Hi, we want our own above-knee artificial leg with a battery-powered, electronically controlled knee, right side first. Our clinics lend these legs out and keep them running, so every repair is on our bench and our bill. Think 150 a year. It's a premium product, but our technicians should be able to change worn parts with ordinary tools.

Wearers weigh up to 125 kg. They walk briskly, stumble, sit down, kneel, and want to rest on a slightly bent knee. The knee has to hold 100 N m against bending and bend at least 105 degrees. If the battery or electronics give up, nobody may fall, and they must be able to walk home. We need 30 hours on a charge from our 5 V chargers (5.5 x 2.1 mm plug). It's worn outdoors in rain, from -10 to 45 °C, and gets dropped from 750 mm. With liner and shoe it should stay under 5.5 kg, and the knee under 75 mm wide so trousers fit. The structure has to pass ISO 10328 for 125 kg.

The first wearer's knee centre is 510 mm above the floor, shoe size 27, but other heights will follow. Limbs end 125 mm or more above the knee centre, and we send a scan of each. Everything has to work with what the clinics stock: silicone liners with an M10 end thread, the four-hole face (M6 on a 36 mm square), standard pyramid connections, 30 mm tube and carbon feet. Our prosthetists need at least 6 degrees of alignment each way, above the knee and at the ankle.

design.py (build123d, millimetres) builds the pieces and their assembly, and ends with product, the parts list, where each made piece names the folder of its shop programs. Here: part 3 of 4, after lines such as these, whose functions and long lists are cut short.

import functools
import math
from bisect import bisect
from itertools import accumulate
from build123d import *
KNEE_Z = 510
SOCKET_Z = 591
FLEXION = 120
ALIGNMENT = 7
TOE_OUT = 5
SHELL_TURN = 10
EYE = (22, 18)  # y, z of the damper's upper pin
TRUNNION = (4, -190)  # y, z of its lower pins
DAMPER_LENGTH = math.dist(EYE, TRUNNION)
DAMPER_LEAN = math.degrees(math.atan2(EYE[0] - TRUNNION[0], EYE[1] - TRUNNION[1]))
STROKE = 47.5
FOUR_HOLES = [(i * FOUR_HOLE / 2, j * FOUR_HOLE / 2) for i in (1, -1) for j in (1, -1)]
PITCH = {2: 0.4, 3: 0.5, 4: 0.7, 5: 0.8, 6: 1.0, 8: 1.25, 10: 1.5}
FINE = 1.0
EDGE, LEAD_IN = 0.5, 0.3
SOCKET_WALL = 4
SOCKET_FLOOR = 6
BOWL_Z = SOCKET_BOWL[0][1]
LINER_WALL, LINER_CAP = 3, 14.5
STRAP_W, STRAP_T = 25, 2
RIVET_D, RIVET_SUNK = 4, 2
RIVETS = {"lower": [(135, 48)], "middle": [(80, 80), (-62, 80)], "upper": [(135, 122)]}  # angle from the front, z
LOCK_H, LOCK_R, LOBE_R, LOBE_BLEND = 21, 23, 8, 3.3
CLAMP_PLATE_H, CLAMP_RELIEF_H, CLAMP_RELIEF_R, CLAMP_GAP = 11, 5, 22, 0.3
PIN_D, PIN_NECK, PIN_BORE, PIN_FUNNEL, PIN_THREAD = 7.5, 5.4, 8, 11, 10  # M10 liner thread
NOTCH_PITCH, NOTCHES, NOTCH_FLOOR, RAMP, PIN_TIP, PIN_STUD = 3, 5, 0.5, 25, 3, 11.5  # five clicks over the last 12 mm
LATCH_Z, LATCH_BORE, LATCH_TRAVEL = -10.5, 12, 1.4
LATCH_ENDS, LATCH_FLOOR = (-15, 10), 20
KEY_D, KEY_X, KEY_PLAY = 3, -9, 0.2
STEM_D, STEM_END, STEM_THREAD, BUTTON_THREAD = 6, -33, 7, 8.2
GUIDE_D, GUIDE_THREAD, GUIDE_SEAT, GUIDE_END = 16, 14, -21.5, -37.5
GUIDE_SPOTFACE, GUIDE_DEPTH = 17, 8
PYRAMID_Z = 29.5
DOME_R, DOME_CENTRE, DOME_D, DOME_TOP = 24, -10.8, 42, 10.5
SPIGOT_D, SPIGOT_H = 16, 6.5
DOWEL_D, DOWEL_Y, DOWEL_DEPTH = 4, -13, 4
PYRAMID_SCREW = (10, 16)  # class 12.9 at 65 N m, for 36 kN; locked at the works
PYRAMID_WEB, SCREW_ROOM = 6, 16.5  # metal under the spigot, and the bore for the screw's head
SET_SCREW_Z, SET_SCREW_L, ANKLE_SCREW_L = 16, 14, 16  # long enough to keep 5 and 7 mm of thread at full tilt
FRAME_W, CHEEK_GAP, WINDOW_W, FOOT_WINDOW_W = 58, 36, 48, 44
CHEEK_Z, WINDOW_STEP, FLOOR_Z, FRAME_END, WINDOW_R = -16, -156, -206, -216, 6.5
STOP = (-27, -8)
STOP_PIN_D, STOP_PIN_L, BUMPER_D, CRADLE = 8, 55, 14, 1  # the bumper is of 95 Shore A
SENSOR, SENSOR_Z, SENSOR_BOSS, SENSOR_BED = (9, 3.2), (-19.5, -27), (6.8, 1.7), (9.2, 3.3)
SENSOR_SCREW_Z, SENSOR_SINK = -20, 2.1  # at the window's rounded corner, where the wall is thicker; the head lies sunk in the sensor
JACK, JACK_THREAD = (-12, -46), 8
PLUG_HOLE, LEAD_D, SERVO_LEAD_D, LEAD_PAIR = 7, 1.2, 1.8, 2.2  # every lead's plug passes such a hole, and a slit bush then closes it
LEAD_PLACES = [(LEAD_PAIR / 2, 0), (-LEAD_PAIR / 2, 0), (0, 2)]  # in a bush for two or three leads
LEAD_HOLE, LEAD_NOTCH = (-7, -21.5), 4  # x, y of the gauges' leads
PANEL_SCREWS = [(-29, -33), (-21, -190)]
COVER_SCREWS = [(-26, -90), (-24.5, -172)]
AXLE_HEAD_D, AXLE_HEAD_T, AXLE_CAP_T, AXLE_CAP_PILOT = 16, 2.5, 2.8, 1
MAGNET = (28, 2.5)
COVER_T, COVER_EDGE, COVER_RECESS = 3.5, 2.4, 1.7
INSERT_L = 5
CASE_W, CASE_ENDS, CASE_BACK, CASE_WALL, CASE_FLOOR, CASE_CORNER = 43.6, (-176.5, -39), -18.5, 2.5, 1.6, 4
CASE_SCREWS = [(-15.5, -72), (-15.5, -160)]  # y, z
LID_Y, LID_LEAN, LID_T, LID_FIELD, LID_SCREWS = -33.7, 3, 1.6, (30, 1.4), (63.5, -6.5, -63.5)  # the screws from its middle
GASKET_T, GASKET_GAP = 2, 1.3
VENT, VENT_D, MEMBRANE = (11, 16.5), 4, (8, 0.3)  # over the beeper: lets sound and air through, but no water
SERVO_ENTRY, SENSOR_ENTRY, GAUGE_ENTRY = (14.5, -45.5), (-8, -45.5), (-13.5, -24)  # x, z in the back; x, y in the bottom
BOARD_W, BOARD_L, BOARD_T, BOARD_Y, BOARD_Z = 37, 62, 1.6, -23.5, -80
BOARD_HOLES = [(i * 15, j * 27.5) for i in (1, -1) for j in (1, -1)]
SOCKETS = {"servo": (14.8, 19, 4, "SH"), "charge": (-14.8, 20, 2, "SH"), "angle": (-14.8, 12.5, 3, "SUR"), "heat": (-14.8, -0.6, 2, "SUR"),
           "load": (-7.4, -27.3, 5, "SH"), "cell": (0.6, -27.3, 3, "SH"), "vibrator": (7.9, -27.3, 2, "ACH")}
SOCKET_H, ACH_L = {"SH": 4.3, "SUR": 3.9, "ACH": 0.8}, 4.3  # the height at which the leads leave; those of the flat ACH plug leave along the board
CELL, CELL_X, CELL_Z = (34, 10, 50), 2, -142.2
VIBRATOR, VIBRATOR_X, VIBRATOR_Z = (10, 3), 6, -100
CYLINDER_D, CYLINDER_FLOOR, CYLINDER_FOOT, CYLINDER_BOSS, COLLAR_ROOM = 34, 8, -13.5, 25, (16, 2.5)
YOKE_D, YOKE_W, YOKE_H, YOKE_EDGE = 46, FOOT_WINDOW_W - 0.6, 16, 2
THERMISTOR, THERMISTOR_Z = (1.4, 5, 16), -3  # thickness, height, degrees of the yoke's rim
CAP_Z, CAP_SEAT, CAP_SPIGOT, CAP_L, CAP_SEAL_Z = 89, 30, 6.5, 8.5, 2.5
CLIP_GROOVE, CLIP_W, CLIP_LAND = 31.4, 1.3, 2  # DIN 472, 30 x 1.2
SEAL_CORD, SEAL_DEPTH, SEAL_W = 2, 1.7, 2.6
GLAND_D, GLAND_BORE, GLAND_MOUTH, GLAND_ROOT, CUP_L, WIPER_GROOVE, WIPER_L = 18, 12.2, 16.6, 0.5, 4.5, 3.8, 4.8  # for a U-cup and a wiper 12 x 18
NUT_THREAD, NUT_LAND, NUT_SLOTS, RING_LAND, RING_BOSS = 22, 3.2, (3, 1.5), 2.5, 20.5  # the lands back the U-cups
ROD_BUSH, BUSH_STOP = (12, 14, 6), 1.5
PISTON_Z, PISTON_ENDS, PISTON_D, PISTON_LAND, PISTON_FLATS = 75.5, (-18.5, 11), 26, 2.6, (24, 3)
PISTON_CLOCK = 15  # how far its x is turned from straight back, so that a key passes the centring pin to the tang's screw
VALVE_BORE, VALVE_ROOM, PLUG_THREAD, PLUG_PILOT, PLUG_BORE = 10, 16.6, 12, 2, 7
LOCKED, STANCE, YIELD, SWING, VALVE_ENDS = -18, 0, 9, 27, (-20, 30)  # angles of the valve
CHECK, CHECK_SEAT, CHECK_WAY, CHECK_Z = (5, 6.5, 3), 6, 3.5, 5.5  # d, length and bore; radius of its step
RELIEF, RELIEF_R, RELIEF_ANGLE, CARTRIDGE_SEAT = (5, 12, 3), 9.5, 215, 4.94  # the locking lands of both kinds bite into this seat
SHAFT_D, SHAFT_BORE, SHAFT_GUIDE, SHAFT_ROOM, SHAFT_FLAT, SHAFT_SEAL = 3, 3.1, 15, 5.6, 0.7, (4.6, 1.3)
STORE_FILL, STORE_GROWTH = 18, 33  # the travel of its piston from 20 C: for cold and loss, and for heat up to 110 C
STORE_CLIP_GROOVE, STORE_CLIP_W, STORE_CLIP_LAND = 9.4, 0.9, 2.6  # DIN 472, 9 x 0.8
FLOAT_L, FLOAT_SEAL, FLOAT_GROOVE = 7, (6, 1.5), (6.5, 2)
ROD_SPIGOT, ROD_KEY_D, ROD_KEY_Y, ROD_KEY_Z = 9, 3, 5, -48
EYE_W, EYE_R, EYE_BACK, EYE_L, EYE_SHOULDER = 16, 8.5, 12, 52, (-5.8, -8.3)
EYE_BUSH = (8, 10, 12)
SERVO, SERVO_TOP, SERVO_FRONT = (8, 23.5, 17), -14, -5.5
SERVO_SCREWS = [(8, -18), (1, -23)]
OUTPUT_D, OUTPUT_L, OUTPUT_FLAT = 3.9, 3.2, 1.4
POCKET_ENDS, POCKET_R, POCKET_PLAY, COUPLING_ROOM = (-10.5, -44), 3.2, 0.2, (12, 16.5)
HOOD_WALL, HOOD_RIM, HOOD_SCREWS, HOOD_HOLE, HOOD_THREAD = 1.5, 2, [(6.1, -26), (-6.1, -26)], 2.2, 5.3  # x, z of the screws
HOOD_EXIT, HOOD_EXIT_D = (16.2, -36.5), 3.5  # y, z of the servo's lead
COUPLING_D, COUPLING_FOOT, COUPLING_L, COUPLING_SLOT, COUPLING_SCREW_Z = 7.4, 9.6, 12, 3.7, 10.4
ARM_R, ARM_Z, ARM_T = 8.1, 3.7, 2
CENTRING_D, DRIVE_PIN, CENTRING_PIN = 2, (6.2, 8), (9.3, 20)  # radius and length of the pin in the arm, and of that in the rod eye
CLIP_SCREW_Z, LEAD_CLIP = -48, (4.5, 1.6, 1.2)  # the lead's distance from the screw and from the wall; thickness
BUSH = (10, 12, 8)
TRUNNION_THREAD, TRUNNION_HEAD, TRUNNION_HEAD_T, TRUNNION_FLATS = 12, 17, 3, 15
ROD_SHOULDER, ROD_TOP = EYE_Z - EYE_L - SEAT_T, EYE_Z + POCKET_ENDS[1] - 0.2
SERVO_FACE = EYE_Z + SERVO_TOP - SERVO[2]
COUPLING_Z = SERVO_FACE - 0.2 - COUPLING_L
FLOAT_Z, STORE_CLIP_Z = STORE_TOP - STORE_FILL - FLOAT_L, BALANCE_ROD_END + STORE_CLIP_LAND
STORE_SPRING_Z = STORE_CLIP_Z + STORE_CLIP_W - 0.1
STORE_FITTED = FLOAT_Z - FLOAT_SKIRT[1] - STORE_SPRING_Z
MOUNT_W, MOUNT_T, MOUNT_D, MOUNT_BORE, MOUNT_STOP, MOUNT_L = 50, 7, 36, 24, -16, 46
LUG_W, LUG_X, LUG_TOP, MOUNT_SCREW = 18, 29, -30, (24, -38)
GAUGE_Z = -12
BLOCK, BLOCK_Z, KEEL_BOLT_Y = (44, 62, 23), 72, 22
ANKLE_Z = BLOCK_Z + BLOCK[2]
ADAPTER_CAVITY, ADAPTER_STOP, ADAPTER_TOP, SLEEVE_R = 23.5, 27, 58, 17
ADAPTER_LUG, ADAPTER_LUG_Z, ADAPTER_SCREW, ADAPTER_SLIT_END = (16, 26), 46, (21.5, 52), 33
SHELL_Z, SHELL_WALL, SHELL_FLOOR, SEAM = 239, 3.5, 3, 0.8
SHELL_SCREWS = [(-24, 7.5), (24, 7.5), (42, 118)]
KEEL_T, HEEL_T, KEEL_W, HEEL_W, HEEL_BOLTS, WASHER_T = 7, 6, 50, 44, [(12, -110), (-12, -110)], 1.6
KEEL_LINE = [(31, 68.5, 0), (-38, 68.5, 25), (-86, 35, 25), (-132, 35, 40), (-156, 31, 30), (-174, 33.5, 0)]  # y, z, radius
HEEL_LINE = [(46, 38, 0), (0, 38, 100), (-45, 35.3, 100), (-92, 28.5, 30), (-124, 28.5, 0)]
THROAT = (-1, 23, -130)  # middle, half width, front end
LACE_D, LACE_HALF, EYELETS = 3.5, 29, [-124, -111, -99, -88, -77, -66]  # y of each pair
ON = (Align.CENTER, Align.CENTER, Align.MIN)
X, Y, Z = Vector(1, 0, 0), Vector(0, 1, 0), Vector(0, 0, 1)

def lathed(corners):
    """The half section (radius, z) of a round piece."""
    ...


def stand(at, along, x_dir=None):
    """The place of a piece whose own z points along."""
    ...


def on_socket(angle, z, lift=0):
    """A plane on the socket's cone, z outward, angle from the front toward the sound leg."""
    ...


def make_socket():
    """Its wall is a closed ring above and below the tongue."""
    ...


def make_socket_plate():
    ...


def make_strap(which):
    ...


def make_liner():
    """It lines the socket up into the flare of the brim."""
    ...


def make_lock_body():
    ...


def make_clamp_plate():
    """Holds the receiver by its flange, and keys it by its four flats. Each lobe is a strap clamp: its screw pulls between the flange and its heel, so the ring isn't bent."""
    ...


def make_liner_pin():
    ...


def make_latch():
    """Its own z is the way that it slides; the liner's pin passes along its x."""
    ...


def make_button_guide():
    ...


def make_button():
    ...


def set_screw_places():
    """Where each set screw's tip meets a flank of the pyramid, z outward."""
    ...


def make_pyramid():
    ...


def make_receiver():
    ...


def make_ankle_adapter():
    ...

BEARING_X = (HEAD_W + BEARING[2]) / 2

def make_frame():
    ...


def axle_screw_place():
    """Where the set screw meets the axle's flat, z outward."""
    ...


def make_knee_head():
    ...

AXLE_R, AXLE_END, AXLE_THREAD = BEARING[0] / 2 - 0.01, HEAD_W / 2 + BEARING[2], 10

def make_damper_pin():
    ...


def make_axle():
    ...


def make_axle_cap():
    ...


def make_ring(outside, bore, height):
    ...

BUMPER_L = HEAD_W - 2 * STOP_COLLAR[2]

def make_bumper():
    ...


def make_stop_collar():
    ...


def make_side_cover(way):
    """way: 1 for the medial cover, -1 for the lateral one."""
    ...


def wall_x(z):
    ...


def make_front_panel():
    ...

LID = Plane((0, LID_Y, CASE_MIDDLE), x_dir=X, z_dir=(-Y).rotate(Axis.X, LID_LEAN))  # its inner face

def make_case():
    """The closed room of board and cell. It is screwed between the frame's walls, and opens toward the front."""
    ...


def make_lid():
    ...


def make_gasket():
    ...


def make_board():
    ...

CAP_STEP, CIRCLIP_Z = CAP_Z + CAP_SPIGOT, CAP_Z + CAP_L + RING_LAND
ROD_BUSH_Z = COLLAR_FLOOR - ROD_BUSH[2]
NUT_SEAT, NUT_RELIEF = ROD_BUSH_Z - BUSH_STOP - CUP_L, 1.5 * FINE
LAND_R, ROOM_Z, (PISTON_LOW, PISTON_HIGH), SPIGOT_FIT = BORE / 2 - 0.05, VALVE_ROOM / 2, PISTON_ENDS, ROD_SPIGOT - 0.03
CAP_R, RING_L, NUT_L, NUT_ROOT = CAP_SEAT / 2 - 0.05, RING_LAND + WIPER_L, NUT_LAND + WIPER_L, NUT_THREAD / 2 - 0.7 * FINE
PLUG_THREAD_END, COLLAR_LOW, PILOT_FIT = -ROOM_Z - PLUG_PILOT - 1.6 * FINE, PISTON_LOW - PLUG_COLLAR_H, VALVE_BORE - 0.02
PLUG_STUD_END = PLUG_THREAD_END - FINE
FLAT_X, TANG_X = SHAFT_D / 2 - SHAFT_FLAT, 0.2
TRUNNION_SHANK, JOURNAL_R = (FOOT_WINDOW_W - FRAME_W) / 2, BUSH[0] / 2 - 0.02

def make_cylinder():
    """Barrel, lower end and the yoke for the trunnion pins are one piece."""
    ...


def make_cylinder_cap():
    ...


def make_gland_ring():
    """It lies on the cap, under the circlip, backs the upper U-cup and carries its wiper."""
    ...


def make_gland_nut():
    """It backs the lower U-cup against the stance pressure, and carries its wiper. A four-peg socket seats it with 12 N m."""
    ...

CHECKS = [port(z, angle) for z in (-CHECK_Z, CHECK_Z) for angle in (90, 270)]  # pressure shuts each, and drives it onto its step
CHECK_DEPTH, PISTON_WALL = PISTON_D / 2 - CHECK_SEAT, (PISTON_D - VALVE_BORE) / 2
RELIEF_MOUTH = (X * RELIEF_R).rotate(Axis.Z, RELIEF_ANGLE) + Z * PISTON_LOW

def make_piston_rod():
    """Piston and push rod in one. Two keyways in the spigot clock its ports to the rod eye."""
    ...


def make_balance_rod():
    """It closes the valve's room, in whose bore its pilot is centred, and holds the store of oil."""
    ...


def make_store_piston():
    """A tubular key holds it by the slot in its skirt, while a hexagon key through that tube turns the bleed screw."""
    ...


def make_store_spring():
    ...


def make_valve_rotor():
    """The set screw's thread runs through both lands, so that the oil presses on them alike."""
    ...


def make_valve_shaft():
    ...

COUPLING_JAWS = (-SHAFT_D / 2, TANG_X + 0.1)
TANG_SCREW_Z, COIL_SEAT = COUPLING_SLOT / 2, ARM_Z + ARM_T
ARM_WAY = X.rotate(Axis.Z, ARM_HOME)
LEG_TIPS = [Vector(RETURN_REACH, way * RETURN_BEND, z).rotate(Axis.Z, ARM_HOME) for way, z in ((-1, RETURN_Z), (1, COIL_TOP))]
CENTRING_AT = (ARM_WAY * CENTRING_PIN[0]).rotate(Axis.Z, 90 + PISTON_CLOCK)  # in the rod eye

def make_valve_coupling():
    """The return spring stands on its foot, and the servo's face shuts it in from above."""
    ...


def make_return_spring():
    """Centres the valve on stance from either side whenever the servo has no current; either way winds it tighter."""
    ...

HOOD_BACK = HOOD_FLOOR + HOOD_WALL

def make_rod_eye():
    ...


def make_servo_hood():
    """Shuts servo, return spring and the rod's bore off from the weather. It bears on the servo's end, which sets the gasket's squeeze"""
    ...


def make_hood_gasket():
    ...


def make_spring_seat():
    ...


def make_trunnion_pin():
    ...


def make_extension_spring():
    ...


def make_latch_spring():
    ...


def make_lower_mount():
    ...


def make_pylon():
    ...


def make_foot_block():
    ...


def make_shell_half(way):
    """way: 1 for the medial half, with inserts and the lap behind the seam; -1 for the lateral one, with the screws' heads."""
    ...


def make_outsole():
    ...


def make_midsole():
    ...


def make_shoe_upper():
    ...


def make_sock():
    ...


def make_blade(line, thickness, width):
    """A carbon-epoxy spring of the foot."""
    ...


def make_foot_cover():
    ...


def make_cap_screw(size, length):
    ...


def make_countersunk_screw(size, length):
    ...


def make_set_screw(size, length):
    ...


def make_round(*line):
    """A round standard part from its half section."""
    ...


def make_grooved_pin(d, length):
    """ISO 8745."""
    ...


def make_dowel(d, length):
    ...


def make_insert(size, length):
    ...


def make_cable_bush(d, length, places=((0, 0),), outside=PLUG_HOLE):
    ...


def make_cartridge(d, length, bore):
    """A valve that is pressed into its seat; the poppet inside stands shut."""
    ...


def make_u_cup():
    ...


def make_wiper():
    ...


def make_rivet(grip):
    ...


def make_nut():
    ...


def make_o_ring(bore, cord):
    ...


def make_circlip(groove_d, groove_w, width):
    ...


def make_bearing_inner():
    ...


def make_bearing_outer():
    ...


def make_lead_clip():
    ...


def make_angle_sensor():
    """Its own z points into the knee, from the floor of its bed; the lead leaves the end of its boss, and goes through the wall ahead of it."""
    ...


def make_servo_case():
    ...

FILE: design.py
def make_servo_output():
    with BuildPart() as output:
        add(make_dowel(OUTPUT_D, OUTPUT_L + 4))
        with Locations((-OUTPUT_FLAT - 1, 0, 0)):
            Box(2, OUTPUT_D, OUTPUT_L, align=ON, mode=Mode.SUBTRACT)
    return output.part


def make_block(size, corner):
    with BuildPart() as block:
        Box(*size, align=(Align.CENTER, Align.MIN, Align.CENTER))
        fillet(block.edges().filter_by(Axis.Z), corner)
    return block.part


def make_patch(r, thickness, height, angle):
    """A sensor that is bonded to a round face."""
    with BuildPart() as patch:
        revolve(lathed([(r, -height / 2), (r + thickness, -height / 2), (r + thickness, height / 2), (r, height / 2)]).rotate(Axis.Z, -angle / 2), Axis.Z, angle)
    return patch.part


if __name__ == "__main__":
    knee, socket, foot = Pos(0, 0, KNEE_Z), Pos(0, 0, SOCKET_Z), Rot(0, 0, -TOE_OUT)
    pyramid, ankle = knee * Pos(0, 0, PYRAMID_Z), foot * Pos(0, 0, ANKLE_Z)
    latch, axle = socket * stand((0, 0, LATCH_Z), X, Z), knee * stand((0, 0, 0), X, axle_screw_place().z_dir)
    cylinder = knee * Location((0, *TRUNNION), (-DAMPER_LEAN, 0, 0))
    piston, eye = cylinder * Location((0, 0, PISTON_Z), (0, 0, 90 + PISTON_CLOCK)), cylinder * Pos(0, 0, DAMPER_LENGTH)
    cap, coupling, lead_clip = cylinder * Pos(0, 0, CAP_Z), piston * Pos(0, 0, COUPLING_Z), eye * stand((EYE_W / 2, 0, CLIP_SCREW_Z), X, Y)
    glands = [cap * Pos(0, 0, CAP_L), cylinder * stand((0, 0, NUT_SEAT), -Z)]
    mount, board, lid = knee * Pos(0, 0, FRAME_END), knee * stand((0, BOARD_Y, BOARD_Z), -Y, X), knee * LID.location
    alignment_screws = [(base, place, length) for base, length in ((pyramid, SET_SCREW_L), (ankle, ANKLE_SCREW_L)) for place in set_screw_places()]
    cell_y = CASE_BACK - CASE_FLOOR - CELL[1]
    shell = Pos(0, 0, SHELL_Z) * Rot(0, 0, -SHELL_TURN)
    plate_bottom = -LOCK_H - CLAMP_GAP - CLAMP_PLATE_H
    sides = (1, -1)

    def across(way, x, y=0, z=0):
        """A place on one side of the knee, z outward."""
        return knee * stand((way * x, y, z), way * X)

    pyramid_piece, pin_piece, collar_piece, nut_piece, gauge_piece = make_pyramid(), make_trunnion_pin(), make_stop_collar(), make_nut(), make_patch(MOUNT_D / 2, 0.4, 8, 20)
    inner_ring, outer_ring, bush_piece, washer_piece = make_bearing_inner(), make_bearing_outer(), make_ring(BUSH[1], BUSH[0], BUSH[2]), make_ring(12, 6.4, WASHER_T)
    heel_top = HEEL_LINE[-1][1] + HEEL_T / 2 + KEEL_T
    twin_bush, triple_bush, floor_bush = (make_cable_bush(LEAD_D, length, LEAD_PLACES[:leads]) for length, leads in ((CASE_WALL, 2), (CASE_WALL, 3), (FLOOR_Z - FRAME_END, 2)))
    upper_piece = make_shoe_upper()
    board_screw = make_round((0, -6.5), (0.2, -6.5), (1.1, -4.74), (1.1, 0), (2.1, 0), (2.1, 1.06), (1.4, 1.83), (0, 1.83))
    jack_piece = make_round((0, -13), (3.25, -13), (3.25, -8), (4, -8), (4, 0), (5, 0), (5, 2), (2.85, 2), (2.85, -7), (1, -7), (1, 1), (0, 1))

    assembly = Compound(children=[
        socket * make_socket(),  # Socket-1
        socket * Pos(0, 0, SOCKET_FLOOR) * make_socket_plate(),  # Socket plate-1
        socket * make_strap("lower"),  # Lower strap-1
        socket * make_strap("middle"),  # Middle strap-1
        socket * make_strap("upper"),  # Upper strap-1
        *[socket * on_socket(*spot, STRAP_T).location * make_rivet(SOCKET_WALL - RIVET_SUNK + STRAP_T) for spots in RIVETS.values() for spot in spots],  # Strap rivet
        socket * make_liner(),  # Liner-1
        socket * make_liner_pin(),  # Liner pin-1
        socket * make_lock_body(),  # Lock body-1
        latch * make_latch(),  # Latch-1
        latch * Pos(0, 0, LATCH_ENDS[1]) * make_latch_spring(),  # Latch spring-1
        socket * Pos(KEY_X, 0, LATCH_Z - 10) * make_dowel(KEY_D, 20),  # Latch key-1
        latch * make_button_guide(),  # Button guide-1
        latch * make_button(),  # Release button-1
        socket * Pos(0, 0, -LOCK_H - CLAMP_GAP) * make_clamp_plate(),  # Clamp plate-1
        pyramid * make_receiver(),  # Receiver-1
        *[socket * stand((x, y, plate_bottom), -Z) * make_countersunk_screw(6, 45) for x, y in FOUR_HOLES],  # Locked socket screw
        *[base * place.offset(length).location * make_set_screw(8, length) for base, place, length in alignment_screws[:4]],  # Locked alignment screw
        *[base * place.offset(length).location * make_set_screw(8, length) for base, place, length in alignment_screws[4:]],  # Locked ankle screw
        *[base * pyramid_piece for base in (pyramid, ankle)],  # Pyramid
        *[base * Pos(0, DOWEL_Y, -DOWEL_DEPTH) * make_dowel(DOWEL_D, 2 * DOWEL_DEPTH) for base in (pyramid, ankle)],  # Pyramid dowel
        *[base * stand((0, 0, -SPIGOT_H - PYRAMID_WEB), -Z) * make_cap_screw(*PYRAMID_SCREW) for base in (pyramid, ankle)],  # Locked pyramid screw
        knee * make_knee_head(),  # Knee head-1
        across(1, 0, *EYE) * make_damper_pin(),  # Damper pin-1
        axle * make_axle(),  # Axle-1
        knee * axle_screw_place().offset(8).location * make_set_screw(4, 8),  # Locked axle key screw-1
        *[across(way, BEARING_X) * inner_ring for way in sides],  # Knee bearing inner ring
        *[across(way, BEARING_X) * outer_ring for way in sides],  # Knee bearing outer ring
        across(1, AXLE_END) * make_axle_cap(),  # Axle cap-1
        across(1, AXLE_END + AXLE_CAP_T) * make_countersunk_screw(5, 12),  # Locked axle screw-1
        across(-1, AXLE_END - 0.5) * make_ring(MAGNET[0], AXLE_HEAD_D + 0.05, MAGNET[1]),  # Encoder magnet-1
        knee * make_frame(),  # Frame-1
        across(1, -STOP_PIN_L / 2, *STOP) * make_dowel(STOP_PIN_D, STOP_PIN_L),  # Stop pin-1
        across(1, -BUMPER_L / 2, *STOP) * make_bumper(),  # Bumper-1
        *[across(way, BUMPER_L / 2, *STOP) * collar_piece for way in sides],  # Stop collar
        knee * stand((SENSOR_BED[1] - FRAME_W / 2, 0, SENSOR_Z[1]), X, Z) * make_angle_sensor(),  # Hall angle encoder-1
        across(-1, FRAME_W / 2 - SENSOR_BED[1] + SENSOR[1] - SENSOR_SINK, 0, SENSOR_SCREW_Z) * make_cap_screw(2, 4),  # Locked sensor screw-1
        across(-1, FRAME_W / 2, *JACK) * jack_piece,  # Charging socket-1
        across(-1, FRAME_W / 2 + 2, *JACK) * make_round((0, 1.5), (5, 1.5, 0.7), (5, 0), (3.15, 0), (3.15, -3), (2.7, -4), (1.5, -4), (1.5, 0), (0, 0)),  # Charging cap-1
        *[across(way, FRAME_W / 2, *TRUNNION) * pin_piece for way in sides],  # Trunnion pin
        cylinder * make_cylinder(),  # Cylinder-1
        cylinder * Pos(0, 0, ROD_BUSH_Z) * make_ring(ROD_BUSH[1], ROD_BUSH[0], ROD_BUSH[2]),  # Rod bush-1
        cap * make_cylinder_cap(),  # Cylinder cap-1
        cap * Pos(0, 0, CAP_SEAL_Z) * make_o_ring(24, SEAL_CORD),  # Cap seal-1
        glands[0] * make_gland_ring(),  # Gland ring-1
        glands[1] * make_gland_nut(),  # Gland nut-1
        *[place * Pos(0, 0, -CUP_L) * make_u_cup() for place in glands],  # Rod seal

        *[place * Pos(0, 0, land) * make_wiper() for place, land in zip(glands, (RING_LAND, NUT_LAND))],  # Rod wiper
        cylinder * Pos(0, 0, CIRCLIP_Z) * make_circlip(CLIP_GROOVE, CLIP_W, 2.5),  # Circlip-1
        cylinder * Location((0, 0, THERMISTOR_Z), (0, 0, -90)) * make_patch(YOKE_D / 2, *THERMISTOR),  # Damper thermistor-1
        *[across(way, YOKE_W / 2 - BUSH[2], *TRUNNION) * bush_piece for way in sides],  # Trunnion bush
        cylinder * Pos(0, 0, YOKE_H / 2) * make_extension_spring(),  # Extension spring-1
        piston * make_piston_rod(),  # Piston rod-1
        piston * make_o_ring(24, SEAL_CORD),  # Piston seal-1
        piston * make_balance_rod(),  # Balance rod-1
        *[piston * stand(mouth + way * CHECK_DEPTH, -way) * make_cartridge(*CHECK) for mouth, way in CHECKS],  # Check valve
        piston * Pos(RELIEF_MOUTH) * make_cartridge(*RELIEF),  # Relief valve-1
        piston * Pos(0, 0, ROOM_Z + SHAFT_SEAL[1] - 0.5) * make_o_ring(SHAFT_D, 1),  # Shaft seal-1
        piston * Pos(0, 0, FLOAT_Z) * make_store_piston(),  # Store piston-1
        piston * Pos(0, 0, FLOAT_Z + FLOAT_L / 2) * make_o_ring(*FLOAT_SEAL),  # Store seal-1
        piston * stand((0, 0, FLOAT_Z), -Z) * make_cap_screw(3, 5),  # Bleed screw-1
        piston * Pos(0, 0, STORE_SPRING_Z) * make_store_spring(),  # Store spring-1
        piston * Pos(0, 0, STORE_CLIP_Z) * make_circlip(STORE_CLIP_GROOVE, STORE_CLIP_W, 1.1),  # Store circlip-1
        piston * make_valve_rotor(),  # Valve rotor-1
        piston * make_valve_shaft(),  # Valve shaft-1
        piston * stand((FLAT_X + 3, 0, 0), X) * make_set_screw(3, 3),  # Locked rotor screw-1
        coupling * make_valve_coupling(),  # Valve coupling-1
        coupling * make_return_spring(),  # Return spring-1
        coupling * Pos(ARM_WAY * DRIVE_PIN[0] + Z * ARM_Z) * make_grooved_pin(CENTRING_D, DRIVE_PIN[1]),  # Arm pin-1
        eye * Pos(CENTRING_AT + Z * (SERVO_TOP - SERVO[2] - LEAD_IN - CENTRING_PIN[1])) * make_grooved_pin(CENTRING_D, CENTRING_PIN[1]),  # Centring pin-1
        coupling * stand((-OUTPUT_FLAT - 2, 0, COUPLING_SCREW_Z), -X) * make_set_screw(2, 2),  # Locked coupling screw-1
        coupling * stand((TANG_X + 3, 0, TANG_SCREW_Z), X) * make_set_screw(2, 3),  # Locked tang screw-1
        eye * Pos(0, 0, -EYE_L) * make_spring_seat(),  # Spring seat-1
        eye * make_rod_eye(),  # Rod eye-1
        *[eye * stand((-EYE_W / 2, way * ROD_KEY_Y, ROD_KEY_Z), X) * make_dowel(ROD_KEY_D, EYE_W) for way in sides],  # Rod key
        across(1, -EYE_BUSH[2] / 2, *EYE) * make_ring(EYE_BUSH[1], EYE_BUSH[0] + 0.02, EYE_BUSH[2]),  # Eye bush-1
        eye * make_servo_case(),  # Valve servo case-1
        piston * Pos(0, 0, SERVO_FACE - 0.2 - OUTPUT_L) * make_servo_output(),  # Valve servo output-1
        *[eye * stand((SERVO[0] / 2 + 3, y, z), X) * make_set_screw(3, 3) for y, z in SERVO_SCREWS],  # Locked servo screw
        eye * stand((0, EYE_BACK + GASKET_T, 0), -Y, X) * make_hood_gasket(),  # Hood gasket-1
        eye * make_servo_hood(),  # Servo hood-1
        eye * stand((EYE_W / 2, *HOOD_EXIT), X) * make_cable_bush(SERVO_LEAD_D, HOOD_RIM, outside=HOOD_EXIT_D),  # Hood grommet-1
        *[eye * stand((x, HOOD_BACK, z), Y) * make_cap_screw(2, 12) for x, z in HOOD_SCREWS],  # Locked hood screw
        lead_clip * make_lead_clip(),  # Lead clip-1
        lead_clip * Pos(0, 0, LEAD_CLIP[2]) * make_cap_screw(2, 4),  # Locked clip screw-1
        knee * make_front_panel(),  # Front panel-1
        *[across(way, wall_x(z) - 0.2, y, z) * make_insert(3, INSERT_L) for way in sides for y, z in PANEL_SCREWS],  # Panel insert
        *[across(way, FRAME_W / 2, y, z) * make_countersunk_screw(3, 12) for way in sides for y, z in PANEL_SCREWS],  # Panel screw
        knee * make_case(),  # Board case-1
        *[across(way, wall_x(z) - 0.2, y, z) * make_insert(3, INSERT_L) for way in sides for y, z in CASE_SCREWS],  # Case insert
        *[across(way, FRAME_W / 2, y, z) * make_countersunk_screw(3, 12) for way in sides for y, z in CASE_SCREWS],  # Case screw
        lid * Pos(0, 0, -GASKET_GAP) * make_gasket(),  # Lid gasket-1
        lid * make_lid(),  # Case lid-1
        lid * stand((*VENT, 0), -Z) * make_round((0, 0), (MEMBRANE[0] / 2, 0), (MEMBRANE[0] / 2, MEMBRANE[1]), (0, MEMBRANE[1])),  # Vent membrane-1
        *[lid * Pos(0, along, LID_T) * board_screw for along in LID_SCREWS],  # Lid screw
        board * make_board(),  # Control board-1
        *[board * Pos(x, y, BOARD_T) * board_screw for x, y in BOARD_HOLES],  # Board screw
        knee * Pos(CELL_X, cell_y, CELL_Z) * make_block(CELL, 2),  # Battery-1
        knee * stand((VIBRATOR_X, CASE_BACK - CASE_FLOOR, VIBRATOR_Z), -Y) * make_round((0, 0), (VIBRATOR[0] / 2, 0), (VIBRATOR[0] / 2, VIBRATOR[1], 0.5), (0, VIBRATOR[1])),  # Vibrator-1
        knee * stand((SERVO_ENTRY[0], CASE_BACK, SERVO_ENTRY[1]), Y) * make_cable_bush(SERVO_LEAD_D, CASE_WALL),  # Servo grommet-1
        knee * stand((SENSOR_ENTRY[0], CASE_BACK, SENSOR_ENTRY[1]), Y, X) * twin_bush,  # Twin grommet-1
        knee * stand((*GAUGE_ENTRY, CASE_ENDS[0]), -Z, X) * triple_bush,  # Triple grommet-1
        knee * Pos(*LEAD_HOLE, FLOOR_Z) * floor_bush,  # Floor grommet-1
        knee * make_side_cover(1),  # Medial cover-1
        knee * make_side_cover(-1),  # Lateral cover-1
        *[across(way, FRAME_W / 2 + COVER_T, y, z) * make_countersunk_screw(3, 8) for way in sides for y, z in COVER_SCREWS],  # Cover screw
        mount * make_lower_mount(),  # Lower mount-1
        *[mount * Location((0, 0, GAUGE_Z), (0, 0, turn)) * gauge_piece for turn in (-90, 90)],  # Strain gauge
        *[mount * stand((x, y, -MOUNT_T), -Z) * make_cap_screw(6, 16) for x, y in FOUR_HOLES],  # Locked mount screw
        mount * stand((MOUNT_SCREW[0], -LUG_W / 2, MOUNT_SCREW[1]), -Y) * make_cap_screw(5, 16),  # Locked clamp screw-1
        ankle * stand((ADAPTER_LUG[0] / 2, *ADAPTER_SCREW), X) * make_cap_screw(5, 16),  # Locked clamp screw-2
        ankle * Pos(0, 0, ADAPTER_STOP) * make_pylon(),  # Pylon-1
        ankle * make_ankle_adapter(),  # Ankle adapter-1
        shell * make_shell_half(1),  # Medial shin shell-1
        shell * make_shell_half(-1),  # Lateral shin shell-1
        *[shell * stand((SEAM / 2, y, z), -X) * make_insert(4, 6) for y, z in SHELL_SCREWS],  # Shell insert
        *[shell * stand((-5, y, z), -X) * make_cap_screw(4, 12) for y, z in SHELL_SCREWS],  # Shell screw
        foot * Pos(0, 0, BLOCK_Z) * make_foot_block(),  # Foot block-1
        foot * make_blade(KEEL_LINE, KEEL_T, KEEL_W),  # Foot keel-1
        foot * make_blade(HEEL_LINE, HEEL_T, HEEL_W),  # Heel blade-1
        *[foot * Pos(*spot) * washer_piece for spot in [*((0, way * KEEL_BOLT_Y, BLOCK_Z - KEEL_T - WASHER_T) for way in sides), *((x, y, heel_top) for x, y in HEEL_BOLTS)]],  # Foot washer
        *[foot * stand((0, way * KEEL_BOLT_Y, BLOCK_Z - KEEL_T - WASHER_T), -Z) * make_cap_screw(6, 20) for way in sides],  # Locked keel screw
        *[foot * stand((x, y, HEEL_LINE[-1][1] - HEEL_T / 2), -Z) * make_countersunk_screw(6, 20) for x, y in HEEL_BOLTS],  # Locked heel screw
        *[foot * Pos(x, y, heel_top + WASHER_T) * nut_piece for x, y in HEEL_BOLTS],  # Heel nut
        foot * make_foot_cover(),  # Foot cover-1
        foot * make_sock(),  # Sock-1
        foot * upper_piece,  # Shoe upper-1
        foot * make_midsole(),  # Shoe midsole-1
        foot * make_outsole(),  # Shoe outsole-1
    ])

    def at(place, *point):
        return [round(v, 3) for v in (place * Pos(*point)).position]

    def way_of(place, *way):
        return [round(v, 5) for v in (place * Pos(*way)).position - place.position]

    def copies(name, *numbers):
        return [f"{name}-{k}" for k in numbers]

    def made(folder, material, finish, **more):
        return {"folder": folder, "material": material, "finish": finish, **more}

    def dowel(d, length):
        return {"bought": f"hardened stainless dowel pin {d} x {length} to ISO 8734", "material": "stainless steel 420", "finish": "stainless steel", "grams": round(0.006 * d * d * length, 1)}

    def grooved_pin(d, length):
        return {**dowel(d, length), "bought": f"stainless half-length taper grooved pin {d} x {length} to ISO 8745", "material": "stainless steel 303"}

    def thread(male, d, pitch, start, end):
        return {"male": male, "d": d, "pitch": pitch, "from": list(start), "to": list(end)}

    def on_axis(male, d, pitch, start, end):
        return thread(male, d, pitch, (0, 0, start), (0, 0, end))

    def put(names, way=None, travel=30, **more):
        return {"put": [names] if isinstance(names, str) else names, **({"from": [round(v, 5) for v in way], "travel": travel} if way is not None else {}), **more}

    def group(name, *steps):
        return {"group": name, "steps": list(steps)}

    def lead(d, *points, colour="black"):
        """A cable inside the knee; a point is on the shank unless it names its body."""
        return {"d": d, "finish": f"{colour} rubber", "through": [[p[2] if len(p) > 2 else "shank", at(knee, *p[0]), list(p[1])] for p in points]}

    def on_eye(point, way):
        return at(knee.inverse() * eye, *point), way_of(eye, *way), "piston"

    def on_cylinder(point, way):
        return at(knee.inverse() * cylinder, *point), way_of(cylinder, *way), "cylinder"

    def through(x, z):
        """The two points of a lead in its bush in the case's back."""
        return [((x, CASE_BACK + y, z), (0, -1, 0)) for y in (1, -CASE_WALL - 1)]

    def plug(name, shift=0):
        x, y, _, series = SOCKETS[name]
        along, way = (y - ACH_L / 2, (0, 0, 1)) if series == "ACH" else (y, (0, 1, 0))
        return (x + shift, BOARD_Y - BOARD_T - SOCKET_H[series], BOARD_Z + along), way

    def arch(start, end, rise):
        """A point where a lead turns over from the case's floor down into its plug."""
        a, b = Vector(start[0]), Vector(end[0])
        across_it = Vector(b.X - a.X, 0, b.Z - a.Z)
        return [(tuple(b - across_it / 2 - Y * rise), tuple(across_it.normalized())), end]

    def instep(x, y, lift=0):
        """A point of a lace that lies on the shoe."""
        point, normal = max(upper_piece.find_intersection_points(Axis((THROAT[0] + x, y, 200), -Z)), key=lambda hit: hit[0].Z)
        return tuple(point + normal * (LACE_D / 2 + 0.3 + lift))

    def lace(*points):
        return {"d": LACE_D, "finish": "#1e1f24 fabric", "through": [["shank", at(foot, *p), way_of(foot, *(Vector(b) - Vector(a)).normalized())] for p, a, b in zip(points, [points[0], *points], [*points[1:], points[-1]])]}

    up, ahead, tang_way = Vector(way_of(cylinder, 0, 0, 1)), Vector(way_of(cylinder, 0, -1, 0)), Vector(way_of(piston, 1, 0, 0))
    inward = Vector(way_of(shell, 1, 0, 0))
    screw_ways = [way_of(base, *place.z_dir) for base, place, _ in alignment_screws]
    rivet_ways = [on_socket(*spot).z_dir for spots in RIVETS.values() for spot in spots]
    check_ways, clip_x, clip_z = [way_of(piston, *-way) for _, way in CHECKS], EYE_W / 2 + LEAD_CLIP[1], CLIP_SCREW_Z + LEAD_CLIP[0]
    heat_y = GAUGE_ENTRY[1] - LEAD_PLACES[2][1]
    AL, AL61 = "aluminium 7075-T6", "aluminium 6061-T6"
    SHOE, KNEE_BEARING = "running shoe, size 27", "spherical plain bearing GE12-UK, PTFE-lined, 12 x 22 x 10"
    SERVO_UNIT = "sealed brushless micro servo with magnetic encoder and position output, back-driven by 0.008 N m, metal case without lugs, 3.3 to 8.4 V, 0.14 N m"
    BACK_OFF, SCREWED_OUT = 4 * 360, 10 * 360

    product = {
        "name": "Above-knee prosthetic leg with a processor-controlled hydraulic knee",
        "yearly": 150,
        # Screws that are called locked take thread lock, as do liner pin, button, guide, gland nut, trunnion pins and charging socket. The socket screws take 10 N m.
        # Cover, panel, case and shell screws have a nylon patch. The O-rings of piston and cap are 90 Shore, the others 70. Sock and shoe are the wearer's own.
        "pieces": {
            "Socket": made("socket", "PA12", "#141416 plastic"),
            "Socket plate": made("socket_plate", AL61, "aluminium"),
            "Lower strap": {"bought": "hook-and-loop cinch strap 25 x 560", "material": "fabric", "finish": "#26262a fabric", "grams": 14},
            "Middle strap": {"bought": "hook-and-loop cinch strap 25 x 600", "material": "fabric", "finish": "#26262a fabric", "grams": 15},
            "Upper strap": {"bought": "hook-and-loop cinch strap 25 x 660", "material": "fabric", "finish": "#26262a fabric", "grams": 16},
            "Strap rivet": {"bought": "RIVET 4x4"},
            "Liner": {"bought": "silicone locking liner, 3 mm, M10", "material": "silicone", "finish": "grey rubber", "grams": 460, "threads": [on_axis(False, PIN_THREAD, PITCH[10], BOWL_Z, BOWL_Z + LINER_CAP - 2)]},
            "Liner pin": made("liner_pin", "stainless steel 420", "stainless steel", threads=[on_axis(True, PIN_THREAD, PITCH[10], BOWL_Z + 1.5 * PITCH[10], BOWL_Z + PIN_STUD)]),
            "Lock body": made("lock_body", AL61, "#10306e anodised aluminium", threads=[thread(False, GUIDE_THREAD, FINE, (GUIDE_SEAT, 0, LATCH_Z), (GUIDE_SEAT + GUIDE_DEPTH, 0, LATCH_Z))]),
            "Latch": made("latch", "stainless steel 420", "stainless steel", threads=[on_axis(True, 4, PITCH[4], STEM_END - 1.5 * PITCH[4], STEM_END - STEM_THREAD)]),
            "Latch spring": made("latch_spring", "stainless steel 304", "stainless steel"),
            "Latch key": dowel(KEY_D, 20),
            "Button guide": made("button_guide", AL61, "#141418 anodised aluminium", threads=[on_axis(True, GUIDE_THREAD, FINE, GUIDE_SEAT + 1.5, LATCH_ENDS[0])]),
            "Release button": made("release_button", AL61, "#141418 anodised aluminium", threads=[on_axis(False, 4, PITCH[4], STEM_END, STEM_END - BUTTON_THREAD)]),
            "Clamp plate": made("clamp_plate", AL, "#17487e anodised aluminium"),
            "Receiver": made("receiver", "stainless steel 420", "stainless steel"),
            "Locked socket screw": {"bought": "ISO10642 M6x45"},
            "Locked alignment screw": {"bought": f"ISO4026 M8x{SET_SCREW_L}", "finish": "stainless steel"},
            "Locked ankle screw": {"bought": f"ISO4026 M8x{ANKLE_SCREW_L}", "finish": "stainless steel"},
            "Pyramid": made("pyramid", "stainless steel 420", "stainless steel"),
            "Pyramid dowel": dowel(DOWEL_D, 2 * DOWEL_DEPTH),
            "Locked pyramid screw": {"bought": "ISO4762 M{}x{}".format(*PYRAMID_SCREW)},
            "Knee head": made("knee_head", AL, "#a4a8a6 anodised aluminium"),
            "Damper pin": made("damper_pin", "stainless steel 420", "stainless steel"),
            "Axle": made("axle", "stainless steel 420", "stainless steel"),
            "Locked axle key screw": {"bought": "ISO4026 M4x8"},
            "Knee bearing inner ring": {"bought": KNEE_BEARING, "material": "bearing steel 100Cr6", "finish": "chrome", "grams": 7},
            "Knee bearing outer ring": {"bought": KNEE_BEARING, "material": "bearing steel 100Cr6", "finish": "steel", "grams": 10},
            "Axle cap": made("axle_cap", "stainless steel 303", "stainless steel"),
            "Locked axle screw": {"bought": "ISO10642 M5x12"},
            "Encoder magnet": {"bought": "diametric ring magnet 28 x 16 x 2.5", "finish": "nickel", "grams": 8},
            "Frame": made("frame", AL, "#34363a anodised aluminium", threads=[thread(False, JACK_THREAD, FINE, (-FRAME_W / 2, *JACK), (-WINDOW_W / 2, *JACK)),
                          thread(False, 2, PITCH[2], (SENSOR_BED[1] - FRAME_W / 2, 0, SENSOR_SCREW_Z), (0.4 - WINDOW_W / 2, 0, SENSOR_SCREW_Z)),
                          *(thread(False, TRUNNION_THREAD, FINE, (way * FRAME_W / 2, *TRUNNION), (way * FOOT_WINDOW_W / 2, *TRUNNION)) for way in sides)]),
            "Stop pin": dowel(STOP_PIN_D, STOP_PIN_L),
            "Bumper": made("bumper", "TPU", "black rubber"),
            "Stop collar": made("stop_collar", "stainless steel 420", "stainless steel"),
            "Hall angle encoder": {"bought": "potted two-axis Hall angle sensor, off-axis, absolute over 360 degrees, 3.3 V, with lead and a sunk hole for an M2 screw", "finish": "black plastic", "grams": 1.2},
            "Locked sensor screw": {"bought": "ISO4762 M2x4", "finish": "stainless steel"},
            "Charging socket": {"bought": "JACK 5.5x2.1"},
            "Charging cap": {"bought": "silicone sealing cap for a 5.5 mm socket", "material": "silicone", "finish": "black rubber", "grams": 0.2},
            "Trunnion pin": made("trunnion_pin", "stainless steel 420", "stainless steel", threads=[on_axis(True, TRUNNION_THREAD, FINE, -1.5, TRUNNION_SHANK)]),
            "Cylinder": made("cylinder", AL, "#55554e anodised aluminium", threads=[on_axis(False, NUT_THREAD, FINE, CYLINDER_FOOT, NUT_SEAT - NUT_RELIEF)]),
            "Rod bush": {"bought": "wrapped PTFE-lined bronze bush 12 x 14 x 6", "material": "phosphor bronze", "finish": "bronze", "grams": 2},
            "Cylinder cap": made("cylinder_cap", "phosphor bronze", "bronze"),
            "Cap seal": {"bought": "ORING 24x2", "material": "rubber NBR"},
            "Gland ring": made("gland_ring", AL, "#55554e anodised aluminium"),
            "Gland nut": made("gland_nut", "stainless steel 303", "stainless steel", threads=[on_axis(True, NUT_THREAD, FINE, 0, NUT_L)]),
            "Damper thermistor": {"bought": "encapsulated NTC surface thermistor, 10 kohm, to 125 C, with lead", "finish": "black plastic", "grams": 0.3},
            "Rod seal": {"bought": "polyurethane U-cup rod seal 12 x 18 x 4, 400 bar", "material": "TPU", "finish": "#2050a0 rubber", "grams": 0.6},
            "Rod wiper": {"bought": "NBR rod wiper 12 x 18 x 3.6", "material": "rubber NBR", "finish": "black rubber", "grams": 0.6},
            "Circlip": {"bought": "internal circlip DIN 472 30 x 1.2", "material": "stainless spring steel 301", "finish": "stainless steel", "grams": 2.1, "flexible": True},
            "Trunnion bush": {"bought": "wrapped PTFE-lined bronze bush 10 x 12 x 8", "material": "phosphor bronze", "finish": "bronze", "grams": 2.3},
            "Extension spring": made("extension_spring", "stainless steel 304", "stainless steel"),
            "Piston rod": made("piston_rod", "alloy steel 42CrMo4", "chrome", threads=[on_axis(False, PLUG_THREAD, FINE, PISTON_LOW, PLUG_THREAD_END)]),
            "Piston seal": {"bought": "ORING 24x2", "material": "rubber NBR"},
            "Balance rod": made("balance_rod", "alloy steel 42CrMo4", "chrome", threads=[on_axis(True, PLUG_THREAD, FINE, PISTON_LOW + 1.5 * FINE, PLUG_STUD_END)]),
            "Check valve": {"bought": "press-in check valve 5 x 6.5, 3 mm bore, 280 bar", "material": "stainless steel 303", "finish": "stainless steel", "grams": 0.7},
            "Relief valve": {"bought": "press-in pressure relief valve 5 x 12, set to 160 bar", "material": "stainless steel 303", "finish": "stainless steel", "grams": 1.4},
            "Shaft seal": {"bought": "ORING 3x1", "material": "rubber NBR"},
            "Store piston": made("store_piston", "brass C360", "brass"),
            "Store seal": {"bought": "ORING 6x1.5", "material": "rubber NBR"},
            "Bleed screw": {"bought": "sealing socket screw M3 x 5, with an O-ring under its head", "material": "stainless steel 304", "finish": "stainless steel", "grams": 0.7, "threads": [on_axis(True, 3, PITCH[3], 0, -5)]},
            "Store spring": made("store_spring", "stainless steel 304", "stainless steel"),
            "Store circlip": {"bought": "internal circlip DIN 472 9 x 0.8", "material": "stainless spring steel 301", "finish": "stainless steel", "grams": 0.15, "flexible": True},
            "Valve rotor": made("valve_rotor", "stainless steel 420", "stainless steel"),
            "Valve shaft": made("valve_shaft", "stainless steel 303", "stainless steel"),
            "Locked rotor screw": {"bought": "ISO4026 M3x3"},
            "Valve coupling": made("valve_coupling", "brass C360", "brass", threads=[thread(False, 2, PITCH[2], (-COUPLING_D / 2, 0, COUPLING_SCREW_Z), (-OUTPUT_D / 2, 0, COUPLING_SCREW_Z)),
                                   thread(False, 2, PITCH[2], (COUPLING_FOOT / 2, 0, TANG_SCREW_Z), (COUPLING_JAWS[1], 0, TANG_SCREW_Z))]),
            "Return spring": made("return_spring", "stainless steel 304", "stainless steel"),
            "Arm pin": grooved_pin(CENTRING_D, DRIVE_PIN[1]),
            "Centring pin": grooved_pin(CENTRING_D, CENTRING_PIN[1]),
            "Locked coupling screw": {"bought": "ISO4026 M2x2"},
            "Locked tang screw": {"bought": "ISO4026 M2x3"},
            "Spring seat": made("spring_seat", AL, "aluminium"),
            "Rod eye": made("rod_eye", AL, "aluminium", threads=[thread(False, 2, PITCH[2], (EYE_W / 2, 0, CLIP_SCREW_Z), (ROD_SPIGOT / 2, 0, CLIP_SCREW_Z)),
                            *(thread(False, 3, PITCH[3], (EYE_W / 2, y, z), (SERVO[0] / 2 + POCKET_PLAY, y, z)) for y, z in SERVO_SCREWS),
                            *(thread(False, 2, PITCH[2], (x, EYE_BACK, z), (x, EYE_BACK - HOOD_THREAD, z)) for x, z in HOOD_SCREWS)]),
            "Rod key": dowel(ROD_KEY_D, EYE_W),
            "Eye bush": {"bought": "wrapped PTFE-lined bronze bush 8 x 10 x 12", "material": "phosphor bronze", "finish": "bronze", "grams": 2.7},
            "Valve servo case": {"bought": SERVO_UNIT, "finish": "#b02020 anodised aluminium", "grams": 8},
            "Valve servo output": {"bought": SERVO_UNIT, "finish": "steel", "grams": 0.6},
            "Locked servo screw": {"bought": "ISO4026 M3x3"},
            "Hood gasket": made("hood_gasket", "foam", "black rubber"),
            "Servo hood": made("servo_hood", "PA12", "#1a1a1c plastic"),
            "Hood grommet": {"bought": "slit NBR cable bush 3.5, for one lead of 1.8", "material": "rubber NBR", "finish": "black rubber", "grams": 0.04},
            "Locked hood screw": {"bought": "ISO4762 M2x12"},
            "Front panel": made("front_panel", "PA12", "#f4f4ec plastic"),
            "Panel insert": {"bought": "INSERT M3x5"},
            "Panel screw": {"bought": "ISO10642 M3x12"},
            "Board case": made("board_case", "PA12", "#1a1a1c plastic"),
            "Case insert": {"bought": "INSERT M3x5"},
            "Case screw": {"bought": "ISO10642 M3x12"},
            "Lid gasket": made("lid_gasket", "foam", "black rubber"),
            "Case lid": made("case_lid", "PA12", "#1a1a1c plastic"),
            "Vent membrane": {"bought": "self-adhesive acoustic vent 8, water-repellent polyester membrane", "material": "PET", "finish": "white plastic", "grams": 0.02},
            "Lid screw": {"bought": "TAPPING 2.2x6.5"},
            "Control board": made("control_board", "FR4", "green plastic"),
            "Board screw": {"bought": "TAPPING 2.2x6.5"},
            "Battery": {"bought": "lithium-ion battery 103450, 3.7 V 2 Ah, with protection circuit and thermistor", "finish": "#3868b0 plastic", "grams": 38},
            "Vibrator": {"bought": "coin vibration motor 10 x 3, 3 V 0.2 W", "finish": "steel", "grams": 1},
            "Medial cover": made("medial_cover", "PA12", "#eeeae0 plastic"),
            "Lateral cover": made("lateral_cover", "PA12", "#eeeae0 plastic"),
            "Cover screw": {"bought": "ISO10642 M3x8"},
            "Lower mount": made("lower_mount", AL, "#34363a anodised aluminium"),
            "Strain gauge": {"bought": "encapsulated foil strain gauge, 1000 ohm", "finish": "#c08030 plastic", "grams": 0.1},
            "Lead clip": {"bought": "P-clip for a 2 mm lead", "material": "PA6", "finish": "black plastic", "grams": 0.1},
            "Locked clip screw": {"bought": "ISO4762 M2x4"},
            "Servo grommet": {"bought": "slit silicone cable bush 7, for one lead of 1.8", "material": "silicone", "finish": "black rubber", "grams": 0.17},
            "Twin grommet": {"bought": "slit silicone cable bush 7, for two leads of 1.2", "material": "silicone", "finish": "black rubber", "grams": 0.17},
            "Triple grommet": {"bought": "slit silicone cable bush 7, for three leads of 1.2", "material": "silicone", "finish": "black rubber", "grams": 0.17},
            "Floor grommet": {"bought": "slit silicone cable bush 7 x 10, for two leads of 1.2", "material": "silicone", "finish": "black rubber", "grams": 0.5},
            "Locked mount screw": {"bought": "ISO4762 M6x16"},
            "Locked clamp screw": {"bought": "ISO4762 M5x16"},
            "Pylon": made("pylon", AL, "aluminium"),
            "Ankle adapter": made("ankle_adapter", "stainless steel 420", "stainless steel"),
            "Medial shin shell": made("medial_shin_shell", "PETG", "#e6a020 plastic"),
            "Lateral shin shell": made("lateral_shin_shell", "PETG", "#e6a020 plastic"),
            "Shell insert": {"bought": "INSERT M4x6"},
            "Shell screw": {"bought": "ISO4762 M4x12"},
            "Foot block": made("foot_block", AL, "aluminium"),
            "Foot keel": {"bought": "carbon-epoxy prosthetic foot keel, size 27, 125 kg", "material": "carbon fibre", "finish": "#1c1c1e plastic", "grams": 115},
            "Heel blade": {"bought": "carbon-epoxy prosthetic heel blade, size 27, 125 kg", "material": "carbon fibre", "finish": "#1c1c1e plastic", "grams": 65},
            "Foot washer": {"bought": "ISO7089 M6"},
            "Locked keel screw": {"bought": "ISO4762 M6x20"},
            "Locked heel screw": {"bought": "ISO10642 M6x20"},
            "Heel nut": {"bought": "ISO4032 M6"},
            "Foot cover": {"bought": "polyurethane foot shell, right, size 27", "material": "foam", "finish": "#d8a884 rubber", "grams": 190},
            "Sock": {"bought": "knitted sock", "material": "fabric", "finish": "#0c0c0e fabric", "grams": 25, "prop": True},
            "Shoe upper": {"bought": SHOE, "material": "fabric", "finish": "#17181e fabric", "grams": 110, "prop": True},
            "Shoe midsole": {"bought": SHOE, "material": "foam", "finish": "#f0eef0 rubber", "grams": 120, "prop": True},
            "Shoe outsole": {"bought": SHOE, "material": "rubber", "finish": "#22232a rubber", "grams": 70, "prop": True},
        },
        "bodies": {
            "thigh": ["Socket-1"],
            "liner": ["Liner-1", "Liner pin-1"],
            "latch": ["Latch-1", "Release button-1"],
            **{f"set screw {k}": [f"Locked alignment screw-{k}"] for k in (1, 2, 3, 4)},
            "head": ["Knee head-1", "Pyramid-1", "Pyramid dowel-1", "Locked pyramid screw-1", "Damper pin-1", "Axle-1", "Locked axle key screw-1", *copies("Knee bearing inner ring", 1, 2),
                     "Axle cap-1", "Locked axle screw-1", "Encoder magnet-1"],
            "shank": ["Frame-1", *copies("Knee bearing outer ring", 1, 2), "Stop pin-1", "Bumper-1", *copies("Stop collar", 1, 2), "Hall angle encoder-1", "Locked sensor screw-1", "Charging socket-1", "Charging cap-1", *copies("Trunnion pin", 1, 2), "Front panel-1",
                      "Board case-1", *copies("Case insert", 1, 2, 3, 4), *copies("Case screw", 1, 2, 3, 4), "Lid gasket-1", "Case lid-1", "Vent membrane-1", *copies("Lid screw", 1, 2, 3),
                      *copies("Panel insert", 1, 2, 3, 4), *copies("Panel screw", 1, 2, 3, 4), "Control board-1", *copies("Board screw", 1, 2, 3, 4), "Battery-1", "Vibrator-1", "Medial cover-1", "Lateral cover-1",
                      *copies("Cover screw", 1, 2, 3, 4), "Lower mount-1", "Servo grommet-1", "Twin grommet-1", "Triple grommet-1", "Floor grommet-1", *copies("Strain gauge", 1, 2), *copies("Locked mount screw", 1, 2, 3, 4), *copies("Locked clamp screw", 1, 2), "Pylon-1", "Ankle adapter-1",
                      *copies("Locked ankle screw", 1, 2, 3, 4), "Pyramid-2", "Pyramid dowel-2", "Locked pyramid screw-2", "Medial shin shell-1", "Lateral shin shell-1", *copies("Shell insert", 1, 2, 3),
                      *copies("Shell screw", 1, 2, 3), "Foot block-1", "Foot keel-1", "Heel blade-1", *copies("Foot washer", 1, 2, 3, 4), *copies("Locked keel screw", 1, 2), *copies("Locked heel screw", 1, 2), *copies("Heel nut", 1, 2), "Foot cover-1", "Sock-1",
                      "Shoe upper-1", "Shoe midsole-1", "Shoe outsole-1"],
            "cylinder": ["Cylinder-1", "Rod bush-1", "Cylinder cap-1", "Cap seal-1", "Gland ring-1", "Gland nut-1", "Damper thermistor-1", *copies("Rod seal", 1, 2), *copies("Rod wiper", 1, 2), "Circlip-1", *copies("Trunnion bush", 1, 2), "Extension spring-1"],
            "piston": ["Piston rod-1", "Piston seal-1", "Balance rod-1", *copies("Check valve", 1, 2, 3, 4), "Relief valve-1", "Shaft seal-1", "Store spring-1", "Store circlip-1", "Spring seat-1", "Rod eye-1",
                       *copies("Rod key", 1, 2), "Eye bush-1", "Valve servo case-1", *copies("Locked servo screw", 1, 2), "Return spring-1", "Centring pin-1", "Lead clip-1", "Locked clip screw-1",
                       "Hood gasket-1", "Servo hood-1", "Hood grommet-1", *copies("Locked hood screw", 1, 2)],
            "store piston": ["Store piston-1", "Store seal-1", "Bleed screw-1"],
            "valve": ["Valve rotor-1", "Valve shaft-1", "Locked rotor screw-1", "Valve coupling-1", "Arm pin-1", "Locked coupling screw-1", "Locked tang screw-1", "Valve servo output-1"],
        },
        # Glue is retaining compound on the magnet, sealant in the balance rod's thread, epoxy under the thermistor, and tape under battery, vibrator, membrane and gaskets; inserts are pressed in hot
        "joins": [
            ["Latch key-1", "Lock body-1", "press"], ["Pyramid dowel-1", "Knee head-1", "press"], ["Pyramid dowel-2", "Foot block-1", "press"], ["Damper pin-1", "Knee head-1", "press"],
            *([f"Knee bearing outer ring-{k}", "Frame-1", "press"] for k in (1, 2)), ["Encoder magnet-1", "Axle-1", "glue"], ["Stop pin-1", "Frame-1", "press"],
            *([name, "Cylinder-1", "press"] for name in ("Rod bush-1", *copies("Trunnion bush", 1, 2))), *([name, "Piston rod-1", "press"] for name in ("Relief valve-1", *copies("Check valve", 1, 2, 3, 4))),
            ["Balance rod-1", "Piston rod-1", "glue"], ["Store circlip-1", "Balance rod-1", "snap"], *([name, "Rod eye-1", "press"] for name in ("Eye bush-1", "Centring pin-1", *copies("Rod key", 1, 2))),
            ["Arm pin-1", "Valve coupling-1", "press"], ["Hood grommet-1", "Servo hood-1", "press"], ["Hood gasket-1", "Rod eye-1", "glue"], ["Damper thermistor-1", "Cylinder-1", "glue"],
            *([f"Panel insert-{k}", "Front panel-1", "press"] for k in (1, 2, 3, 4)), *([f"Shell insert-{k}", "Medial shin shell-1", "press"] for k in (1, 2, 3)),
            *([name, "Board case-1", "press"] for name in (*copies("Case insert", 1, 2, 3, 4), "Servo grommet-1", "Twin grommet-1", "Triple grommet-1")),
            ["Floor grommet-1", "Frame-1", "press"], ["Charging cap-1", "Charging socket-1", "press"], ["Medial cover-1", "Frame-1", "snap"], ["Lateral cover-1", "Frame-1", "snap"],
            *([name, "Board case-1", "glue"] for name in ("Battery-1", "Vibrator-1", "Lid gasket-1")), ["Vent membrane-1", "Case lid-1", "glue"], *([f"Strain gauge-{k}", "Lower mount-1", "glue"] for k in (1, 2)),
            *([f"Strap rivet-{k + 1}", f"{which.title()} strap-1", "stake"] for k, which in enumerate(which for which, spots in RIVETS.items() for _ in spots)),
            ["Lower mount-1", "Pylon-1", "clamp"], ["Ankle adapter-1", "Pylon-1", "clamp"], ["Medial shin shell-1", "Pylon-1", "clamp"], ["Lateral shin shell-1", "Pylon-1", "clamp"],
        ],

        "joints": [
            {"name": "lock release", "type": "slide", "on": "thigh", "moves": "latch", "at": at(latch, 0, 0, 0), "axis": [1, 0, 0], "range": [0, LATCH_TRAVEL]},
            {"name": "doffing", "type": "slide", "on": "thigh", "moves": "liner", "at": at(socket, 0, 0, 0), "axis": [0, 0, 1], "range": [0, 280], "after": {"lock release": LATCH_TRAVEL}, "comes_out": True, "holds_by": ["Latch-1", "Liner pin-1"]},
            *({"name": f"set screw {k + 1}", "type": "screw", "on": "thigh", "moves": f"set screw {k + 1}", "at": at(pyramid, *place.origin), "axis": screw_ways[k], "pitch": PITCH[8], "range": [0, SCREWED_OUT], "comes_out": True}
              for k, place in enumerate(set_screw_places())),
            {"name": "alignment", "type": "ball", "on": "thigh", "moves": "head", "at": at(pyramid, 0, 0, DOME_CENTRE), "axis": [0, 0, 1], "range": {"tilt": [-ALIGNMENT, ALIGNMENT], "lean": [-ALIGNMENT, ALIGNMENT], "turn": [0, 0]},
             "after": {f"set screw {k}": BACK_OFF for k in (1, 2, 3, 4)}, "holds_by": ["Locked alignment screw-1", "Pyramid-1"], "lifted": True},
            {"name": "knee", "type": "hinge", "on": "head", "moves": "shank", "at": at(knee, 0, 0, 0), "axis": [1, 0, 0], "range": [0, FLEXION], "holds_by": "load", "lifted": True},
            # The loop lets the trunnion swing only from -3 to 5 degrees
            {"name": "trunnion", "type": "hinge", "on": "shank", "moves": "cylinder", "at": at(cylinder, 0, 0, 0), "axis": [1, 0, 0]},
            {"name": "piston", "type": "slide", "on": "cylinder", "moves": "piston", "at": at(piston, 0, 0, 0), "axis": list(up), "range": [-STROKE, 0]},
            {"name": "valve", "type": "hinge", "on": "piston", "moves": "valve", "at": at(piston, 0, 0, 0), "axis": list(up), "range": list(VALVE_ENDS)},
            # The oil's growth and loss move this piston; its spring keeps the valve's room at 1 to 5 bar, so that no air is in the damper or drawn in
            {"name": "oil store", "type": "slide", "on": "piston", "moves": "store piston", "at": at(piston, 0, 0, FLOAT_Z), "axis": list(up), "range": [-STORE_GROWTH, STORE_FILL], "holds_by": "load"},
        ],
        "loops": [{"between": ["piston", "head"], "at": at(eye, 0, 0, 0), "axis": [1, 0, 0]}],
        "stops": [
            {"joint": "knee", "at": 0, "between": ["Knee head-1", "Bumper-1"]}, {"joint": "knee", "at": FLEXION, "between": ["Knee head-1", "Bumper-1"]},
            {"joint": "lock release", "at": 0, "between": ["Latch-1", "Button guide-1"]}, {"joint": "lock release", "at": LATCH_TRAVEL, "between": ["Release button-1", "Button guide-1"]},
            *({"joint": "valve", "at": end, "between": ["Valve coupling-1", "Rod eye-1"]} for end in VALVE_ENDS), {"joint": "oil store", "at": STORE_FILL, "between": ["Store piston-1", "Balance rod-1"]},
        ],
        "springs": [
            {"copy": "Extension spring-1", "from": ["cylinder", at(cylinder, 0, 0, YOKE_H / 2)], "to": ["piston", at(piston, 0, 0, ROD_SHOULDER)]},
            {"copy": "Return spring-1", "from": ["piston", at(coupling, *LEG_TIPS[0])], "to": ["valve", at(coupling, *LEG_TIPS[1])], "window": True},
            {"copy": "Store spring-1", "from": ["piston", at(piston, 0, 0, STORE_SPRING_Z)], "to": ["store piston", at(piston, 0, 0, STORE_SPRING_Z + STORE_FITTED)]},
            {"copy": "Latch spring-1", "from": ["latch", at(latch, 0, 0, LATCH_ENDS[1])], "to": ["thigh", at(latch, 0, 0, LATCH_FLOOR)]},
        ],
        # The wearer moves the knee. The controller moves only the valve, and so sets the resistance. In stance, at 100 degrees a second, it is 37 N m near straight, 98 at 45 degrees and 33 at 90;
        # in swing it is about 3 N m at 400. The damper holds 100 N m up to 100 degrees, at 70 to 130 bar, and its relief valve yields at 160 bar. Dead centre lies at 128 degrees, outside the range.
        # From stance the ports crack after 10 degrees of the valve and are open for swing after 27: 0.04 and 0.1 s against the spring. Locked, the knee sinks 0.04 degrees a second under 100 N m at 20 C, and 0.08 at 40 C.
        "drives": [{"joint": "valve", "by": ["Valve servo case-1", "Valve servo output-1"], "rated": 0.07, "peak": 0.14, "speed": 330}],
        # Rails: cell, 3.7 V, 1 A peak, fused on the board; 3.3 V, 150 mA from the board's regulator; 5 V, 0.3 A from the charging socket through a resettable fuse to a charger that bears 30 V.
        # Valve servo: cell rail through a switch, a timer output, and an analogue input for its position, socket "servo". Vibrator: 3.3 V through a transistor, socket "vibrator".
        # Hall angle encoder: switched 3.3 V and an analogue input, socket "angle"; it is zeroed on the extension stop. Strain gauges: half bridge to the amplifier, socket "load", whose fifth contact grounds the screens of their leads.
        # Damper thermistor: a divider on the switched 3.3 V and an analogue input, socket "heat"; at 70 C beeper and vibrator warn, and at 85 C the valve stays in stance until the damper has cooled.
        # Cell and its thermistor: socket "cell". Inertial sensor, beeper and the radio through which the knee is set up and put to sleep: on the board.
        # There is no stop button: a fault, the watchdog or a flat cell cuts the servo off, and the return spring turns the valve to stance, which damps flexion firmly and extension lightly.
        "cables": [
            # The servo's lead is a high-flex one; from the clip on the rod eye it swings about its bush, whose distance hardly changes
            lead(SERVO_LEAD_D, on_eye((0, HOOD_EXIT[0], SERVO_TOP - SERVO[2]), (0, 0, -1)), *(on_eye((EYE_W / 2 + x, *HOOD_EXIT), (1, 0, 0)) for x in (-HOOD_RIM, 1)),
                 on_eye((14.3, 11.6, -39.6), (0, -0.8, -0.6)), *(on_eye((clip_x, y, clip_z), (0, -1, 0)) for y in (2.5, -2.5)),
                 on_eye((14, -12, -44), (0.4, -0.9, -0.1)), ((17.5, -9.5, -42.5), (-0.35, -0.7, -0.6)), *through(*SERVO_ENTRY), *arch(through(*SERVO_ENTRY)[1], plug("servo"), 5.5)),
